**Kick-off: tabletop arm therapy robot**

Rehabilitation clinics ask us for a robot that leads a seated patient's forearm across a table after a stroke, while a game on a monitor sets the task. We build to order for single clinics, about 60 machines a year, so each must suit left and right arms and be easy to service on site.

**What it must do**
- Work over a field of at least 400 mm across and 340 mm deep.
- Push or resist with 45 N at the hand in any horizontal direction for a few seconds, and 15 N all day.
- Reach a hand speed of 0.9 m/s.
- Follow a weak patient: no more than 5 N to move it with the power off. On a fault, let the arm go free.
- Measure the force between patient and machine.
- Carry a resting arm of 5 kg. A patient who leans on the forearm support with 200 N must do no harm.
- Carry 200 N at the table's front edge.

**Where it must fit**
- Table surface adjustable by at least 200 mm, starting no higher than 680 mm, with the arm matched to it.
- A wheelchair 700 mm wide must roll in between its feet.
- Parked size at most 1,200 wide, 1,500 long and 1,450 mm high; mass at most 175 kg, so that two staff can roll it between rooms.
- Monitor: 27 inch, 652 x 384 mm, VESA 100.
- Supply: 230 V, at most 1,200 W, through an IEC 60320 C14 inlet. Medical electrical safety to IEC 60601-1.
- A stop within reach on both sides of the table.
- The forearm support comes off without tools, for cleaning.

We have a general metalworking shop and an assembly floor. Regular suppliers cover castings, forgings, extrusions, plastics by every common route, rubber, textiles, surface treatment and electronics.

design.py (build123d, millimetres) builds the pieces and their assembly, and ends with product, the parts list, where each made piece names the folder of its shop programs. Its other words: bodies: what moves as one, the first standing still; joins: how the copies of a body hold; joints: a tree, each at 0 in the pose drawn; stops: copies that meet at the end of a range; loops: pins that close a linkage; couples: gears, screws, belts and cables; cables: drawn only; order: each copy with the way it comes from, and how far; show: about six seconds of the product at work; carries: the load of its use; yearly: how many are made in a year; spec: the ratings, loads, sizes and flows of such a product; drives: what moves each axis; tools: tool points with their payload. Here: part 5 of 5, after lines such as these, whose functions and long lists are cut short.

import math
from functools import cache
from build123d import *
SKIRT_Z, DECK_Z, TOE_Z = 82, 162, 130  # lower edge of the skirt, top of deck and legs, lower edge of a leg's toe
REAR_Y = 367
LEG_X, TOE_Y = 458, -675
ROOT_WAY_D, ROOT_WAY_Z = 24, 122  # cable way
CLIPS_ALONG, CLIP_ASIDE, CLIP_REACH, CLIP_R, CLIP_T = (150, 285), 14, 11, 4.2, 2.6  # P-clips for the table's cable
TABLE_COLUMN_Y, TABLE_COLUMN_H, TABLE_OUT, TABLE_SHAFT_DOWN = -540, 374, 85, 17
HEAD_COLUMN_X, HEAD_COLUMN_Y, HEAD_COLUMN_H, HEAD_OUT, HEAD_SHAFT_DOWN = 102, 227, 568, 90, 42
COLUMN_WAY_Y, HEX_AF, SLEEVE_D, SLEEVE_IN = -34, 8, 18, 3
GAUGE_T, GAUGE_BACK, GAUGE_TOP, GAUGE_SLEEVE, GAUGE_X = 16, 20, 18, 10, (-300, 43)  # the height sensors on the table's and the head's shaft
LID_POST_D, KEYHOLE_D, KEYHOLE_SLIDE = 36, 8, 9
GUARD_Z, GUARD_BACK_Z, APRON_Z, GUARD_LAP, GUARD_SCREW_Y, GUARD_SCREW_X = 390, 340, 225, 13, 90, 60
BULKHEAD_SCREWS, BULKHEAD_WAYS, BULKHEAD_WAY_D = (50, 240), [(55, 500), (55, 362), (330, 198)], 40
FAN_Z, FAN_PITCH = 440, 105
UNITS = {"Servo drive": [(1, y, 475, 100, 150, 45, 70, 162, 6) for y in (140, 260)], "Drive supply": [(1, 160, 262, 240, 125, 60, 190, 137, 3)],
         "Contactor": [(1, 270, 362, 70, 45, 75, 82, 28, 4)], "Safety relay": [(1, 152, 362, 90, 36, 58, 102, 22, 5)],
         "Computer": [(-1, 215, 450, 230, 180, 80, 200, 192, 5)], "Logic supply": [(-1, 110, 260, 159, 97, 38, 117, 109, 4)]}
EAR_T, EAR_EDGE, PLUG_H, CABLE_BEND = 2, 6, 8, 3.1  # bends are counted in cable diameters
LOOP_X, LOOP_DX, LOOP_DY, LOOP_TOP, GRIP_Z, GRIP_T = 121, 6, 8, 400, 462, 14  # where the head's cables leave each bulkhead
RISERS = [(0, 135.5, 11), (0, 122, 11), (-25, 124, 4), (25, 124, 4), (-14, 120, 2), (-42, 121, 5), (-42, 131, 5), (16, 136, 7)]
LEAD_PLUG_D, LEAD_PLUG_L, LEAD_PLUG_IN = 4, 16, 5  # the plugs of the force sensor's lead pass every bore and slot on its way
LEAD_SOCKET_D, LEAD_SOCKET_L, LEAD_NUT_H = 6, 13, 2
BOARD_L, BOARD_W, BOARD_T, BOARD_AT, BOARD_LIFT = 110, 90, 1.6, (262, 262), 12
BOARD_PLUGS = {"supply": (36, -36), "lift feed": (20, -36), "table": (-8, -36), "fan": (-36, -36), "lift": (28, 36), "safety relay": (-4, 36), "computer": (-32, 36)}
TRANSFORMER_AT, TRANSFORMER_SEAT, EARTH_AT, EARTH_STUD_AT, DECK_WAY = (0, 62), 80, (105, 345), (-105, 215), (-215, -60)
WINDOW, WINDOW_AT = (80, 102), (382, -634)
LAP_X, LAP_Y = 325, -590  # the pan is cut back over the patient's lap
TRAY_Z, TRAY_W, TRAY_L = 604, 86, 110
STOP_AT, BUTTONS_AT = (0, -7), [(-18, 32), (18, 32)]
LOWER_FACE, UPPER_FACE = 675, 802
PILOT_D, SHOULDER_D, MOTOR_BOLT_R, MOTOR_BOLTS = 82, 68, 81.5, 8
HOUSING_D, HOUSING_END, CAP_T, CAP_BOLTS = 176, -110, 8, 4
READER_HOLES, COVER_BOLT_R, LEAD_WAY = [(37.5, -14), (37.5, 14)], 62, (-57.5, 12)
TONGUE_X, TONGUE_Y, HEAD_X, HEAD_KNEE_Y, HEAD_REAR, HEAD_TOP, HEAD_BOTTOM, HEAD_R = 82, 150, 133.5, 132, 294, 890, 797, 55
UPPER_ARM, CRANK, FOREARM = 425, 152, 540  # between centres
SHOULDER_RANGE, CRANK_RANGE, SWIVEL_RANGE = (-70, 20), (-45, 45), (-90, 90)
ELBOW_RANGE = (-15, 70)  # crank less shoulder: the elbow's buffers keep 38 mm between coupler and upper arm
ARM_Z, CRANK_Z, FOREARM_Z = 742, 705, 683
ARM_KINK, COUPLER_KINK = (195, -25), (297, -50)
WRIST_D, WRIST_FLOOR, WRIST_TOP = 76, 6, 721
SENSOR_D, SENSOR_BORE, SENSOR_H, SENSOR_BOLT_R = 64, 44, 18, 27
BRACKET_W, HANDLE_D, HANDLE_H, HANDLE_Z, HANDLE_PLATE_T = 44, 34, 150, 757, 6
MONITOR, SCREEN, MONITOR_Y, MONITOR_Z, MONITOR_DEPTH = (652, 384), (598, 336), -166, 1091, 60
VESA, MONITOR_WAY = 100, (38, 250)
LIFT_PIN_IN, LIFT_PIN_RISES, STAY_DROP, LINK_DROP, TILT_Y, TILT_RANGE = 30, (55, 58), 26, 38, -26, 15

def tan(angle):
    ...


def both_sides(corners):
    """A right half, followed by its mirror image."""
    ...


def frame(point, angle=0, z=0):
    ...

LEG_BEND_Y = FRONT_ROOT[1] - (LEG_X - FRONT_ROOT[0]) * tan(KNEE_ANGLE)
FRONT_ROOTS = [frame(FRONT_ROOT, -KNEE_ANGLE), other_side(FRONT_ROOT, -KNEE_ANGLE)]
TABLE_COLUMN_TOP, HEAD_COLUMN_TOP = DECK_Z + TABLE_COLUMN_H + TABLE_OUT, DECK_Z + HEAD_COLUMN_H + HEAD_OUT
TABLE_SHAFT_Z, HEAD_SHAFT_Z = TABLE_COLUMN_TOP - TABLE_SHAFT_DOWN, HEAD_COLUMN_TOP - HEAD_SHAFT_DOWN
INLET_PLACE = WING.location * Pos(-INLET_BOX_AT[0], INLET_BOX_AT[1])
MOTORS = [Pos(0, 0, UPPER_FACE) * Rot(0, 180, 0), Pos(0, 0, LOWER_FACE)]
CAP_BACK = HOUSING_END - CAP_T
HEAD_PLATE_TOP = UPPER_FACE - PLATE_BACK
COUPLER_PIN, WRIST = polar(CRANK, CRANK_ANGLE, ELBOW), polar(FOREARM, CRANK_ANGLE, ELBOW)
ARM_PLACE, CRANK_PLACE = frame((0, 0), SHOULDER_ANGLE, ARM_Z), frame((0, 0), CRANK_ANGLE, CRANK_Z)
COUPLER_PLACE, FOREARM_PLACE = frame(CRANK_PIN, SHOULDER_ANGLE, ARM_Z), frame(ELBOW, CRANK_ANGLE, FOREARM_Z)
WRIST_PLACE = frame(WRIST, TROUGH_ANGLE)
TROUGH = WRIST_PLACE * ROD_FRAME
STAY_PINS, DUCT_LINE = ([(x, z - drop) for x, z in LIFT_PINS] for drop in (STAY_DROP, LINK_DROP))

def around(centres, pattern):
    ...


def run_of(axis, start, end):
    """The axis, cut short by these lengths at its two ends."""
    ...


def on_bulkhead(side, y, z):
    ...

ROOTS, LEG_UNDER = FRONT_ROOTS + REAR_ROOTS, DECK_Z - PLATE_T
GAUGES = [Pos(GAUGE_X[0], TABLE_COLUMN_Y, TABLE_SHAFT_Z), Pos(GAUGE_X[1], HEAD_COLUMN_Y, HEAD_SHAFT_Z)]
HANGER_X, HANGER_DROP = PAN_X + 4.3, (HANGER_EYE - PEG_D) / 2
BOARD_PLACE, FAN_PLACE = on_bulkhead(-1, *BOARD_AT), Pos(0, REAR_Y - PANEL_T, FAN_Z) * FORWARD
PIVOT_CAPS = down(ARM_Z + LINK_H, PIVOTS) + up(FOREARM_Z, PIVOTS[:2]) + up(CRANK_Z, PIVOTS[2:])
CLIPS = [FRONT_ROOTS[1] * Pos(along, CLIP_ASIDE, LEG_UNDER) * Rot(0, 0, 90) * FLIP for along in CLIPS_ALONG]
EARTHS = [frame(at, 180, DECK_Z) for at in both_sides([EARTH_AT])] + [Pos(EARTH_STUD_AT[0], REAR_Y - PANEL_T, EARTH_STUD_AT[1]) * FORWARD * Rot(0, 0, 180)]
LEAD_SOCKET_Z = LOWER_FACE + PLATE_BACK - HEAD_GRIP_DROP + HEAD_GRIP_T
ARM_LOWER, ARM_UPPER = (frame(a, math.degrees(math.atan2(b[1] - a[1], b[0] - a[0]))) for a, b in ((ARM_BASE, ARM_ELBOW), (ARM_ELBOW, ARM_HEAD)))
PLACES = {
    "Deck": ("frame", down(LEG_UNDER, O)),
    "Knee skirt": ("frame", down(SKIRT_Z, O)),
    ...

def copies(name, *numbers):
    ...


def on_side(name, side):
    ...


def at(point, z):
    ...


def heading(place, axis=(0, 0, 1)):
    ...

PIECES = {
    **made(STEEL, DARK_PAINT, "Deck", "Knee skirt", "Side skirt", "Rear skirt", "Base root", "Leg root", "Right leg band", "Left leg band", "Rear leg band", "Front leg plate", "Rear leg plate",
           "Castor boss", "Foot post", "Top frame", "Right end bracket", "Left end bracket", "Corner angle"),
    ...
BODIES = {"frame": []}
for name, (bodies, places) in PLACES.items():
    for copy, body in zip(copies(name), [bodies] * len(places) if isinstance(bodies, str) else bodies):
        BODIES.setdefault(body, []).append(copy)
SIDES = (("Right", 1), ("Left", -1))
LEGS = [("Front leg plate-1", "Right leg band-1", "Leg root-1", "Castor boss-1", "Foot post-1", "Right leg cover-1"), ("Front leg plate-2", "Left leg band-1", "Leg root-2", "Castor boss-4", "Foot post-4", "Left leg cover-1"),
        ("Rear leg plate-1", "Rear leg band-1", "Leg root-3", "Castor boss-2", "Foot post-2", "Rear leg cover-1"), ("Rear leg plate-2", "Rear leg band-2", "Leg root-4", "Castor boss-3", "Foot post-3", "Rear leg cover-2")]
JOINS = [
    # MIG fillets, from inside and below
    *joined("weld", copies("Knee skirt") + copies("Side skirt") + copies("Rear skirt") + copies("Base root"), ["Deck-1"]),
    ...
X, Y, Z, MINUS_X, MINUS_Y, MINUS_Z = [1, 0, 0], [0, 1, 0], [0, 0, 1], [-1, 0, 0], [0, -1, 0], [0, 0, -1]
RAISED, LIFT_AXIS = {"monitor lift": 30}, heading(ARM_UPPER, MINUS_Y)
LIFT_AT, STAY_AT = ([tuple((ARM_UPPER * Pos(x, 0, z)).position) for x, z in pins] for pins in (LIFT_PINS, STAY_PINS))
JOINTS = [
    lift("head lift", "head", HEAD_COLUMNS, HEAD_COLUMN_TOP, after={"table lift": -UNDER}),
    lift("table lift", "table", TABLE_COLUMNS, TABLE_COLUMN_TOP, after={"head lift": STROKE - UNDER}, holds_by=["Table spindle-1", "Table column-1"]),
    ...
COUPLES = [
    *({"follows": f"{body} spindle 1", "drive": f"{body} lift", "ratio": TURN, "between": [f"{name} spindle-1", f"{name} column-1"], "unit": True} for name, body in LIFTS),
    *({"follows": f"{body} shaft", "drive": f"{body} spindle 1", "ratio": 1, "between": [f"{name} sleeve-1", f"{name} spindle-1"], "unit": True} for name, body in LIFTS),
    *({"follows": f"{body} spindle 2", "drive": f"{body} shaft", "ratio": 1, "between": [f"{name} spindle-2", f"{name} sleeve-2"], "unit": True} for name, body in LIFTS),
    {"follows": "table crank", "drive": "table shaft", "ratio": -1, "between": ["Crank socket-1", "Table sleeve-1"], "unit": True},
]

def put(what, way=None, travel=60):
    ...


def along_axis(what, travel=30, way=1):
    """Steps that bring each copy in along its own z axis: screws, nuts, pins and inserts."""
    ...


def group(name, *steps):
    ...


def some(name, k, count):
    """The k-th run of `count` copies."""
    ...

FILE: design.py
def leg_steps(k):
    plate, band, root, boss, post, cover = LEGS[k - 1]
    return [group(f"leg {k}", put(plate), put([boss, post], MINUS_Z), put(root, MINUS_Z, 90), put(band, MINUS_Z, 90)), put(f"@leg {k}", heading(ROOTS[k - 1], X)), *along_axis(some("Root screw", k, 4))]


def motor_steps(k, plate, collar, link):
    """Motor k on its plate, with its hub and link."""
    out, back = heading(MOTORS[k - 1]), heading(MOTORS[k - 1], MINUS_Z)
    return [group(f"housing {k}", put(f"Motor housing-{k}"), put([f"Stator-{k}", *some("Winding", k, 2)], back, 70)), group(f"rotor {k}", put(f"Motor shaft-{k}"), put(f"Rotor-{k}", back, 90)),
            group(f"hub {k}", put(f"Hub-{k}"), put(some("Buffer", k, 2), back, 40)),
            group(f"motor {k}", put(plate), put([f"Roller outer ring-{k}", f"Roller inner ring-{k}"], out), put(f"@housing {k}", back), put(f"Motor flange-{k}", out), *along_axis(some("Motor screw", k, MOTOR_BOLTS), 60),
                  put(f"Hub stop pin-{k}", out), put(collar, out), *along_axis(some("Collar screw", k, 4)), put(f"@rotor {k}", back, 110), put(f"@hub {k}", out), put(f"Hub dowel-{k}", out), put(link, out),
                  *along_axis(some("Hub screw", k, 6), 100), put(f"End cap-{k}", back), *along_axis(some("End cap screw", k, CAP_BOLTS)), put([f"Encoder ring-{k}", f"Encoder reader-{k}"], back),
                  *along_axis([f"Encoder set screw-{k}", *some("Reader screw", k, 2)], 15))]


def link_screws(body):
    return along_axis([copy for copy in BODIES[body] if copy.startswith("Link screw")])


def bearing_steps(k):
    pair = lambda n: put([f"Pivot outer race-{n}", f"Pivot inner race-{n}"], Z, 35)
    return [pair(2 * k - 1), put([f"Outer ring-{k}", f"Inner ring-{k}"], Z, 25), pair(2 * k)]


def side_steps(word, side):
    """The units and the board are screwed on from the side bay, so that each comes out once the shell is off."""
    out, units = [side, 0, 0], [copy for name in UNITS for copy in on_side(name, side)]
    board = [put("Standoff", out), *along_axis("Standoff screw"), put("Interface board", out), *along_axis("Board screw")] if side < 0 else []
    return [group(f"{word} wall", put(f"{word} bulkhead"), *along_axis(on_side("Bulkhead nut", side) + on_side("Grommet", side), 10), put(on_side("Cable grip", side), [-side, 0, 0]), *along_axis(on_side("Grip screw", side)), *board),
            put(f"@{word} wall", Z), put(units, out), *along_axis(on_side("Unit screw", side)), group(f"{word} vent", put(f"{word} vent panel"), *along_axis(on_side("Vent nut", side), 10)), put(f"@{word} vent", Z)]


def cover_steps(word, side, keyhole_screws):
    return [group(f"{word} side", put(f"{word} shell"), put(on_side("Shell block", side), [-side, 0, 0]), *along_axis(on_side("Block insert", side), 12)), put(f"@{word} side", [side, 0, 0], 130),
            *along_axis(on_side("Low block screw", side) + on_side("High block screw", side)),
            group(f"{word} top", put(f"{word} lid"), put(f"{word} rim", [side, 0, 0]), put(on_side("Lid post", side), MINUS_Z), *along_axis(keyhole_screws)),
            {"put": [f"@{word} top"], "path": [[KEYHOLE_SLIDE * side, 0, 0], [0, 0, 10], [320 * side, 0, 0]]}]


def earth_steps(k):
    return [*along_axis(f"Earth washer-{k}"), *along_axis(f"Earth tag-{k}")]


TROUGH_WAY = heading(TROUGH, X)
# Every thread in metal on the motors, links and wrist is set with medium thread locker; the lock screw alone stays free
ORDER = [
    put("Deck"), put("Base root", MINUS_Z, 90), put(["Knee skirt", "Side skirt", "Rear skirt"], MINUS_Z, 90),
    *(step for k in range(1, 5) for step in leg_steps(k)),
    put([leg[5] for leg in LEGS], Z), *along_axis("Leg cover screw"), *along_axis("Cable clip"), *along_axis("Clip screw"), *along_axis("Deck grommet"),
    *(step for k in range(1, 5) for step in (group(f"foot {k}", put([f"Foot pad-{k}", f"Foot stud-{k}"]), put(f"Foot nut-{k}", Z)), put(f"@foot {k}", MINUS_Z))),
    *(put([f"Table column-{k}", f"Table column trim-{k}", f"Table column slide-{k}", f"Table spindle-{k}", f"Table sleeve-{k}", *["Crank socket-1"] * (k == 1)], Z) for k in (1, 2)),
    *(put([f"Head column-{k}", f"Head column trim-{k}", f"Head column slide-{k}", f"Head spindle-{k}", f"Head sleeve-{k}", *some("Column plug", k, 2)], Z) for k in (1, 2)),
    *along_axis("Column screw"),
    *(put([f"Castor {part}-{k}" for part in ("stem", "body", "pedal", "axle")] + some("Castor wheel", k, 2) + some("Castor disc", k, 2), MINUS_Z) for k in range(1, 5)),
    put("Transformer", Z), put("Transformer bolt", Z, 110), put("Transformer nut", MINUS_Z), *earth_steps(1), *earth_steps(2), put("Earth screw", Z),
    *(step for word, side in SIDES for step in side_steps(word, side)), *along_axis("Deck screw"),
    group("centre", put("Centre panel"), *along_axis("Centre nut", 10)), put("@centre", Z, 420), *along_axis("Centre screw", 12),
    put("Top frame", Z, 280), *along_axis("Frame screw"),
    *cover_steps("Right", 1, copies("Lid screw", 1, 2, 3)), *cover_steps("Left", -1, copies("Lid screw", 6, 7, 8)), *along_axis(copies("Lid screw", 4, 5)),
    *(group(f"end {k}", put(f"{word} end bracket"), *along_axis(some("Tab nut", k, 2), 10), *along_axis(f"Peg-{k}"), *along_axis(f"Peg screw-{k}", 80)) for k, word in ((1, "Right"), (2, "Left"))),
    *(group(f"angle {k}", put(f"Corner angle-{k}"), *along_axis(some("Angle nut", k, 4), 6)) for k in (1, 2)),
    group("beam", put("Table pan"), put("@end 1", X, 80), put("@end 2", MINUS_X, 80), put("@angle 1", MINUS_X, 190), put("@angle 2", X, 190), *along_axis("Pan screw"),
          put(["Height sensor-1", "Sensor sleeve-1"], Z), *along_axis("Table sensor screw")),
    put("@beam", Z, 90), *along_axis("Table column screw"), put("Table shaft", X, 1000), *along_axis("Sleeve screw-1"), put("Table crank", Y), *along_axis("Crank screw", 60),
    *(group(f"tray {k}", put(f"Button tray-{k}"), put([f"Stop button-{k}", f"Stop button head-{k}"], Z), put(f"Stop button nut-{k}", MINUS_Z),
            *(step for n in (2 * k - 1, 2 * k) for step in (put([f"Push button-{n}", f"Push button head-{n}"], Z), put(f"Push button nut-{n}", MINUS_Z)))) for k in (1, 2)),
    group("top", put("Table top"), put("@tray 1", MINUS_Z), put("@tray 2", MINUS_Z), *along_axis("Tray screw")), put("@top", Z), *along_axis("Table screw", 70),
    group("first link", put("Upper arm"), *bearing_steps(1), put("Elbow stop pin", MINUS_Z), put("Upper arm cover", MINUS_Z), *link_screws("upper arm")),
    group("crank", put("Crank"), put("Elbow buffer", Z, 20)), group("guard", put("Guard back"), put("Guard wall", MINUS_Y), put("Guard apron", MINUS_Y)),
    group("grip plate", put("Head cable grip"), put("Lead socket", Z, 30), put("Lead socket nut", MINUS_Z, 20)),
    *motor_steps(1, "Head plate", "Upper collar", "@first link"), *motor_steps(2, "Lower plate", "Lower collar", "@crank"),
    group("posts", put("Head post-1"), put("Post dowel-2", Z), put("Post dowel-3", MINUS_Z)), group("other posts", put("Head post-2"), put("Post dowel-1", Z), put("Post dowel-4", MINUS_Z)),
    group("head", put("@motor 2"), put("@posts", Z), put("@other posts", Z), put("@motor 1", Z), *along_axis("Post screw", 50), put("Motor cover-1", Z, 140), put("Motor cover-2", MINUS_Z, 140), *along_axis("Motor cover screw", 40),
          put("@grip plate", MINUS_Z), *along_axis("Head grip screw", 80), put("@guard", MINUS_Z, 160), *along_axis("Guard screw"), put(["Lift motor", "Lift output"], MINUS_Z), *along_axis("Lift motor screw", 40),
          put(["Height sensor-2", "Sensor sleeve-2"], MINUS_Z), *along_axis("Head sensor screw", 40)),
    put("@head", Z, 600), *along_axis("Head column screw", 40), put("Head shaft", MINUS_X, 280), *along_axis("Sleeve screw-2", 15), put("Head cover", Z, 170), *along_axis("Head cover screw", 50),
    group("post", put("Wrist post"), put("Stop pin", heading(WRIST_PLACE, X)), put("Key pin", MINUS_Z), put("Glide", MINUS_Z)),
    group("swivel", put("Swivel housing"), put(["Swivel outer race-1", "Swivel inner race-1"], MINUS_Z), put("Swivel ring", Z), put(["Swivel outer race-2", "Swivel inner race-2"], Z)),
    group("last link", put("Forearm"), put("Force sensor", Z), *along_axis("Sensor screw"), {"put": ["Lead plug-1"], "path": [[30 * v for v in heading(PLACES["Lead plug"][1][0])], [0, 0, -30]]},
          put("Forearm cover", MINUS_Z), *link_screws("forearm"), put("@swivel", Z), *along_axis("Swivel screw"), put("@post", MINUS_Z), put("Wrist cap", Z)),
    group("middle link", put("Coupler"), *bearing_steps(2), *bearing_steps(3), put("Coupler cover", MINUS_Z), *link_screws("coupler")),
    put("Spacer-1", MINUS_Z, 20), put("@last link", heading(FOREARM_PLACE, Y), 80), put("Long pin-1", Z, 90), put("Pin nut-1", MINUS_Z, 20),
    put(["Spacer-2", "Crank spacer-1"], Z), put("@middle link", Z, 15), put(["Long pin-2", "Short pin-1"], Z, 90), put(copies("Pin nut", 2, 3), MINUS_Z, 20),
    *(step for k, cap in enumerate(PIVOT_CAPS, 1) for step in (group(f"cap {k}", put(f"Pivot cap-{k}"), *along_axis(f"Cap ring-{k}", 8, -1)), put(f"@cap {k}", heading(cap), 12))),
    group("lock", put("Lock screw"), put("Clamp lever", Z), *along_axis("Lever pin", 20)),
    group("grip", put("Handle plate"), put("Handle pin", Z), put("Handle", Z), *along_axis("Handle screw", 50)),
    group("trough", put("Trough bracket"), *along_axis("Nose insert", 12), put("Bar", heading(WRIST_PLACE, MINUS_X)), *along_axis("Bar pin", 50),
          put("Front cuff", heading(TROUGH)), put("Rod", TROUGH_WAY, 140), put("Yoke-1", TROUGH_WAY, 120), put("Rear cuff", TROUGH_WAY, 120), put("Yoke-2", TROUGH_WAY), *along_axis("Yoke screw", 15),
          put("Front pad", TROUGH_WAY, 340), put("Rear pad", TROUGH_WAY, 150), put(copies("Hook tape", 1, 3), heading(TROUGH, Y), 20), put(copies("Hook tape", 2, 4), heading(TROUGH, MINUS_Y), 20),
          {"put": ["Front strap-1", "Rear strap-1"], "in_place": "wound"}, *along_axis("Buckle", 20)),
    # In the shop the grip is screwed to the trough first, and both slide in under the lock screw's raised dog
    put("@trough", heading(WRIST_PLACE, X)), put("@lock", Z, 75), put("@grip", heading(WRIST_PLACE, MINUS_X)), *along_axis("Nose screw", 15),
    put([f"Monitor arm {part}" for part in ("base", "lower link", "lower duct", "elbow", "upper link", "upper duct", "stay", "wrist", "head", "plate")], Z, 80), {"put": ["Monitor arm bolt-1"], "path": [[0, 0, -75], [0, 80, 0]]},
    put(["Monitor", "Screen"], MINUS_Y), *along_axis("Monitor screw", 12),
    group("box", put("Inlet box"), *along_axis("Inlet nut", 45)),
    group("back", put("Rear panel"), *along_axis("Earth stud", 15, -1), put("@box", heading(INLET_PLACE)), *along_axis("Inlet grommet", 15, -1), *along_axis("Mains inlet", 40), *along_axis("Inlet screw"),
          *earth_steps(3), *along_axis("Earth nut"), put(["Fan", "Fan rotor"], MINUS_Y), *along_axis("Fan screw", 40), *along_axis("Fan nut")),
    put("@back", Y), *along_axis("Rear screw"),
    group("keys", put("Keyboard"), put("Hanger", MINUS_X)), {"put": ["@keys"], "path": [[0, 0, HANGER_DROP], [40, 0, 0]]},
]


def cable(d, *runs, finish="black rubber"):
    """Each run is a body and the corners that the cable takes on it; from one run to the next it hangs free."""
    through = []
    for body, *corners in runs:
        points = [Vector(c) for c in corners]
        ways = [(b - a).normalized() for a, b in zip(points, points[1:])]
        stations = [(points[0], ways[0])]
        for corner, into, out in zip(points[1:], ways, ways[1:]):
            back = CABLE_BEND * d * tan(into.get_angle(out) / 2)
            stations += [(corner - into * back, into), (corner + out * back, out)]
        through += [[body, [round(v, 2) for v in point], [round(v, 4) for v in way]] for point, way in [*stations, (points[-1], ways[-1])]]
    return {"d": d, "finish": finish, "through": through}


def on(place, *points):
    return [tuple((place * Pos(*p)).position) for p in points]


def plug(name, k, lane, copy=0):
    """From a unit's plug straight out to its lane in the side bay."""
    if name == "Interface board":
        point = on(BOARD_PLACE, (*BOARD_PLUGS[k], BOARD_LIFT + BOARD_T + 7))[0]
    else:
        row = UNITS[name][copy]
        point = on(on_bulkhead(*row[:3]), ((k - (row[8] - 1) / 2) * row[3] / (row[8] + 1), 9 - row[4] / 2, row[5] + PLUG_H))[0]
    return [point, (math.copysign(lane, point[0]), *point[1:])]


def patch(d, lane, first, second, *between):
    return cable(d, ("frame", *plug(*first[:2], lane, *first[2:]), *between, *plug(*second[:2], lane, *second[2:])[::-1]))


def across(way, start, end, dy=0, dz=0):
    return [(x, BULKHEAD_WAYS[way][0] + dy, BULKHEAD_WAYS[way][1] + dz) for x in (start, end)]


def to_head(d, start, aside, above, riser, *runs):
    """Through the upper grommet and the grip under it, and down into the slack loop that passes under the guard and lets the head rise."""
    side = math.copysign(1, start[1][0])
    way = across(0, start[1][0], side * (LOOP_X - above * LOOP_DX), aside * LOOP_DY, above * LOOP_DX)
    return cable(d, ("frame", *start, *way, at(way[1], LOOP_TOP)), ("head", at(riser[0], GUARD_Z - 40), *riser), *runs)


def crossing(d, first, second, aside, above):
    """From the left bay to the right one, dipping under the lowered guard."""
    ends, dip = across(1, first[1][0], second[1][0], aside, above), across(1, -LOOP_X, LOOP_X, aside, above - 30)
    return cable(d, ("frame", *first, ends[0], (-LOOP_X - 18, *ends[0][1:]), *dip, (LOOP_X + 18, *ends[1][1:]), ends[1], *second[::-1]))


def motor_cable(k, start, aside, above, z, *corners):
    """Up riser k as far as z in its motor's frame, then through these corners."""
    motor = MOTORS[k % 2]
    return to_head(RISERS[k][2], start, aside, above, [at(RISERS[k], on(motor, (0, 0, z))[0][2]), *on(motor, *corners)])


def monitor_cable(k, start, way):
    """It slides in the arm's ducts, and draws on a bow under the head cover as the arm swings."""
    x, y, rise = MONITOR_WAY[0] - 3 * way, MONITOR_WAY[1] + 2 * way, HEAD_PLATE_TOP + 21 + 3 * way
    (x0, z0), (x1, z1) = run_of(DUCT_LINE, 28, 20)
    return to_head(RISERS[k][2], start, -way, way, [at(RISERS[k], rise), (-70, 205, rise), (x, y, rise), (x, y, HEAD_TOP + 4)],
                   ("monitor lower link", *on(ARM_LOWER, (39 - 3 * way, 2 * way - 8, 905), (39, 3 * way, 933), (186, 3 * way, 1034), (238, 26 + 3 * way, 1062), (238, 26 + 3 * way, 1090))),
                   ("monitor elbow", *on(ARM_UPPER, (-34, 2, 1122 + 3 * way), (-12, -34, 1122 + 3 * way), (14, 3 * way - 31, 1111))),
                   ("monitor upper link", *on(ARM_UPPER, (x0, 3 * way, z0 - 5.5), (x1, 3 * way, z1 - 5.5), (x1, 20 + 3 * way, 1055))),
                   ("monitor", (60 + 8 * way, MONITOR_Y + 95, 1020), (60 + 8 * way, MONITOR_Y + MONITOR_DEPTH, 1020)))


# 230 V, 6 A: inlet with switch and fuses, isolation transformer, both supplies; the earth wire has its own screw on the deck,
#   and a second wire bonds the rear panel; paint is masked under both, and under the screws of panels, bulkheads and columns.
# 48 V, 21 A (42 A peak): drive supply (2 x 6 mm2), contactor, two servo drives (2 x 4 mm2). Each drive feeds one motor with its thermistor (3 x 2.5 mm2 and a pair, screened;
#   17 A, 48 A for seconds) and reads one encoder (5 V, BiSS-C); the drives hang on the computer's EtherCAT port.
# 24 V, 16.7 A: logic supply to computer (2.5 A), monitor (1.5 A) and interface board (fused 8 A: lift 3.8 A, limited to 6; fan, safety relay and contactor 0.5 A).
#   The computer feeds and reads the force sensor, whose lead unplugs at the sensor and under the head, and sends the monitor its video; the keyboard is wireless.
# Stop: each of two channels runs through one contact of both stop buttons, and by way of the board to the safety relay, which finds a short between them or to 24 V.
#   Its first two contacts feed the two safe-torque-off inputs of both drives and the contactor's coil; the third is the lift's only supply, and the lift's brake closes without it.
#   It reads the contactor's force-guided contact, and closes again only on a reset that the therapist gives at the computer.
# Lift: the push buttons are live only while the computer holds K1, which it drops for therapy. "Down" passes K2, which closes only while the head's height sensor stands above
#   the table's and the force sensor finds less than 40 N from below. K3 raises the head when the table is cranked up to its mark.
BOARD, COLUMN_WAY = "Interface board", (-LEG_X, TABLE_COLUMN_Y + COLUMN_WAY_Y)
ENCODER_LEAD = [(25, 95, CAP_BACK - 8), (25, 10, CAP_BACK - 8)]
STOPS, BUTTON_Z = around(both_sides([WINDOW_AT]), [STOP_AT]), TRAY_Z - 17

CABLES = [
    cable(7, ("frame", *on(INLET_PLACE, (0, 14, 4), (0, 14, -26)), *across(2, 212, 30, -6, 3), (30, TRANSFORMER_AT[1] + 82, 201))),
    cable(3, ("frame", *on(INLET_PLACE, (0, -11.5, 4), (0, -11.5, -11)), *across(2, 195, EARTH_AT[0] + 15, 10, -8), (EARTH_AT[0] + 15, EARTH_AT[1], DECK_Z + 1.5)), finish="green plastic"),
    cable(3, ("frame", *on(EARTHS[1], (-15, 0, 1.5)), (15 - EARTH_AT[0], EARTH_AT[1], EARTH_STUD_AT[1]), *on(EARTHS[2], (-15, 0, 1.5))), finish="green plastic"),
    cable(7, ("frame", (55, 55, DECK_Z + 90), *across(1, 55, 262, 0, -10), *plug("Drive supply", 0, 262)[::-1])),
    cable(6, ("frame", (-55, 55, DECK_Z + 90), *across(1, -55, -236, 0, -10), *plug("Logic supply", 3, 236)[::-1])),
    patch(12, 280, ("Drive supply", 2), ("Contactor", 1)),
    patch(10, 268, ("Contactor", 0), ("Servo drive", 3, 0)), patch(10, 268, ("Contactor", 3), ("Servo drive", 3, 1)),
    crossing(5, plug("Computer", 4, 262), plug("Servo drive", 0, 224), 8, 8), patch(5, 224, ("Servo drive", 4, 0), ("Servo drive", 0, 1)),
    patch(5, 276, ("Logic supply", 1), ("Computer", 1)), patch(6, 218, ("Logic supply", 0), (BOARD, "supply")), patch(5, 256, ("Computer", 0), (BOARD, "computer")),
    crossing(5, plug(BOARD, "safety relay", 206), plug("Safety relay", 0, 236), -8, 8), crossing(5, plug(BOARD, "lift feed", 236), plug("Safety relay", 1, 250), 0, 12),
    patch(4, 250, ("Safety relay", 4), ("Contactor", 2)), patch(4, 232, ("Safety relay", 2), ("Servo drive", 5, 0)), patch(4, 240, ("Safety relay", 3), ("Servo drive", 5, 1)),
    cable(3, ("frame", *plug(BOARD, "fan", 192), *across(2, -192, -40), (-40, REAR_Y - 15, FAN_Z - 60))),
    motor_cable(0, plug("Servo drive", 1, 242), 1, 1, LEAD_WAY[0], (0, 72, LEAD_WAY[0])), motor_cable(1, plug("Servo drive", 1, 256, 1), -1, 1, LEAD_WAY[0], (0, 72, LEAD_WAY[0])),
    motor_cable(2, plug("Servo drive", 2, 230), 1, -1, -55, (25, 95, -85), *ENCODER_LEAD), motor_cable(3, plug("Servo drive", 2, 268, 1), -1, -1, -68, (25, 95, -68), *ENCODER_LEAD),
    to_head(RISERS[7][2], plug(BOARD, "lift", 284), -1, -1, [at(RISERS[7], LOWER_FACE + 15), (RISERS[7][0], HEAD_COLUMN_Y - 36, LOWER_FACE + 15)]),
    cable(3, ("head", *on(GAUGES[1], (0, 0, -GAUGE_BACK), (0, 0, -50)), (26, HEAD_COLUMN_Y, HEAD_SHAFT_Z - 50))),
    to_head(RISERS[4][2], plug("Computer", 3, 252), 1, 1, [at(RISERS[4], LEAD_SOCKET_Z - LEAD_SOCKET_L - LEAD_PLUG_L + LEAD_PLUG_IN)]),
    cable(RISERS[4][2], ("head", at(RISERS[4], LEAD_SOCKET_Z + LEAD_PLUG_L - LEAD_PLUG_IN + 2), *on(MOTORS[0], (-RISERS[4][0], RISERS[4][1], -58), (14, 98, -82), (14, 98, CAP_BACK - 26), (0, 0, CAP_BACK - 26), (0, 0, CAP_BACK - 17))),
          ("upper arm", *on(ARM_PLACE, (0, 0, 170), (0, 0, 14), (58, 0, 14), (80, -8, 14), (*ARM_KINK, 14), (UPPER_ARM - 58, -5, 20), (UPPER_ARM - 42, -1, 25), (UPPER_ARM - 19, -1, 25), (UPPER_ARM, 0, 32), (UPPER_ARM, 0, 22))),
          ("forearm", *on(FOREARM_PLACE, (0, 0, 30), (0, 0, 1), (17, 0, 5), (CRANK + 38, 0, 5), (CRANK + 70, 0, WRIST_FLOOR + SENSOR_H / 2), (FOREARM - SENSOR_D / 2 - LEAD_PLUG_L + LEAD_PLUG_IN, 0, WRIST_FLOOR + SENSOR_H / 2)))),
    monitor_cable(5, plug("Logic supply", 2, 241), -1), monitor_cable(6, plug("Computer", 2, 268), 1),
    cable(6, ("frame", *plug(BOARD, "table", 228), (-228, 240, DECK_Z + 22), at(DECK_WAY, DECK_Z + 22), at(DECK_WAY, ROOT_WAY_Z), *on(FRONT_ROOTS[1], (-40, 0, ROOT_WAY_Z), (60, 0, ROOT_WAY_Z)),
              *on(CLIPS[0], (0, -25, CLIP_R)), *on(CLIPS[1], (0, 15, CLIP_R)), (22 - LEG_X, LEG_BEND_Y, 138), (22 - LEG_X, TABLE_COLUMN_Y + 30, 138), at(COLUMN_WAY, 138), at(COLUMN_WAY, 200), *on(frame(COLUMN_WAY), (-19, -16, 260), (-19, -16, 520), (19, -16, 520), (19, -16, 480))),
          ("table", *on(frame(COLUMN_WAY), (0, 8, 385), (0, 8, 540), (0, -2, 565), (0, -2, TABLE_COLUMN_TOP - 26)), (STOPS[1][0], COLUMN_WAY[1] - 2, TABLE_COLUMN_TOP - 26), (STOPS[1][0], STOPS[1][1] + 10, BUTTON_Z))),
    cable(3, ("table", (STOPS[1][0] + 10, STOPS[1][1], BUTTON_Z - 5), (-LAP_X - 22, STOPS[1][1], BUTTON_Z - 5), (-LAP_X - 22, TABLE_COLUMN_Y + 20, BUTTON_Z - 5), (GAUGE_X[0] - GAUGE_T / 2, TABLE_COLUMN_Y + 20, BUTTON_Z - 5))),
    cable(5, ("table", *(at(p, BUTTON_Z) for p in both_sides([(STOPS[0][0] - 10, STOPS[0][1]), (LAP_X + 15, STOPS[0][1]), (LAP_X + 15, LAP_Y + 20)])))),
    *(cable(4, ("table", (x + 7 * way, y + 7, BUTTON_Z), (x + 16 * way, y + 32, BUTTON_Z))) for x, y in STOPS for way in (-1, 1)),
]

product = {
    "name": "Upper limb rehabilitation robot",
    "yearly": 60,
    "pieces": PIECES,
    "bodies": BODIES,
    "joins": JOINS,
    "joints": JOINTS,
    "loops": [{"between": ["coupler", "forearm"], "at": at(COUPLER_PIN, ARM_Z), "axis": Z}, {"between": ["monitor stay", "monitor wrist"], "at": list(STAY_AT[1]), "axis": LIFT_AXIS}],
    "couples": COUPLES,
    "stops": [{"joint": "trough swivel", "at": end, "between": ["Stop pin-1", "Swivel housing-1"]} for end in SWIVEL_RANGE]
    + [{"joint": "elbow", "at": end, "between": ["Elbow stop pin-1", f"Elbow buffer-{k}"]} for k, end in enumerate(ELBOW_RANGE, 1)]
    + [{"joint": "monitor tilt", "at": -TILT_RANGE, "between": ["Monitor arm head-1", "Monitor arm plate-1"]}],
    "drives": [
        # Direct drives: their peak gives 46 N at the handle. The arm lies level, and goes free without power
        {"joint": "shoulder", "by": ["Stator-1", "Rotor-1"], "rated": 9, "peak": 25, "speed": 180, "brake": False},
        {"joint": "crank", "by": ["Stator-2", "Rotor-2"], "rated": 9, "peak": 25, "speed": 180, "brake": False},
        # 2.5 N m on a 4 mm lead at 30 per cent, and 6 A at the peak; the motor's spring brake closes when its supply is cut
        {"joint": "head lift", "by": ["Lift motor-1", "Lift output-1"], "rated": 1150, "peak": 1800, "speed": 12, "brake": True},
    ],
    "tools": [{"on": "Handle-1", "at": at(WRIST, HANDLE_Z + HANDLE_H / 2), "payload_kg": 5}],
    "cables": CABLES,
    "order": ORDER,
    "carries": [{"on": ["Front cuff-1", "Rear cuff-1"], "newtons": 50}, {"on": ["Table top-1"], "newtons": 200}],
    "show": [
        {"move": {"head lift": 110}, "seconds": 0.8},
        {"move": {"table lift": 110, "shoulder": -29, "crank": -2, "trough swivel": 20}, "seconds": 0.9},
        {"move": {"shoulder": -17, "crank": 12, "trough swivel": -12}, "seconds": 0.7},
        {"move": {"shoulder": -49, "crank": 9, "trough swivel": 10}, "seconds": 0.8},
        {"move": {"shoulder": -43, "crank": -16, "trough swivel": 52}, "seconds": 0.7},
        {"move": {"shoulder": -12, "crank": -10, "trough swivel": 30}, "seconds": 0.7},
        {"move": {"table lift": 0, "shoulder": 0, "crank": 0, "trough swivel": 0}, "seconds": 0.9},
        {"move": {"head lift": 0}, "seconds": 0.8},
    ],
    "spec": {"grams": 155000, "volts": 230, "watts": 1200, "mates": [["Monitor arm plate-1", "VESA 100"]], "loads": [{"on": "Handle-1", "newtons": 45, "way": X}]},
}
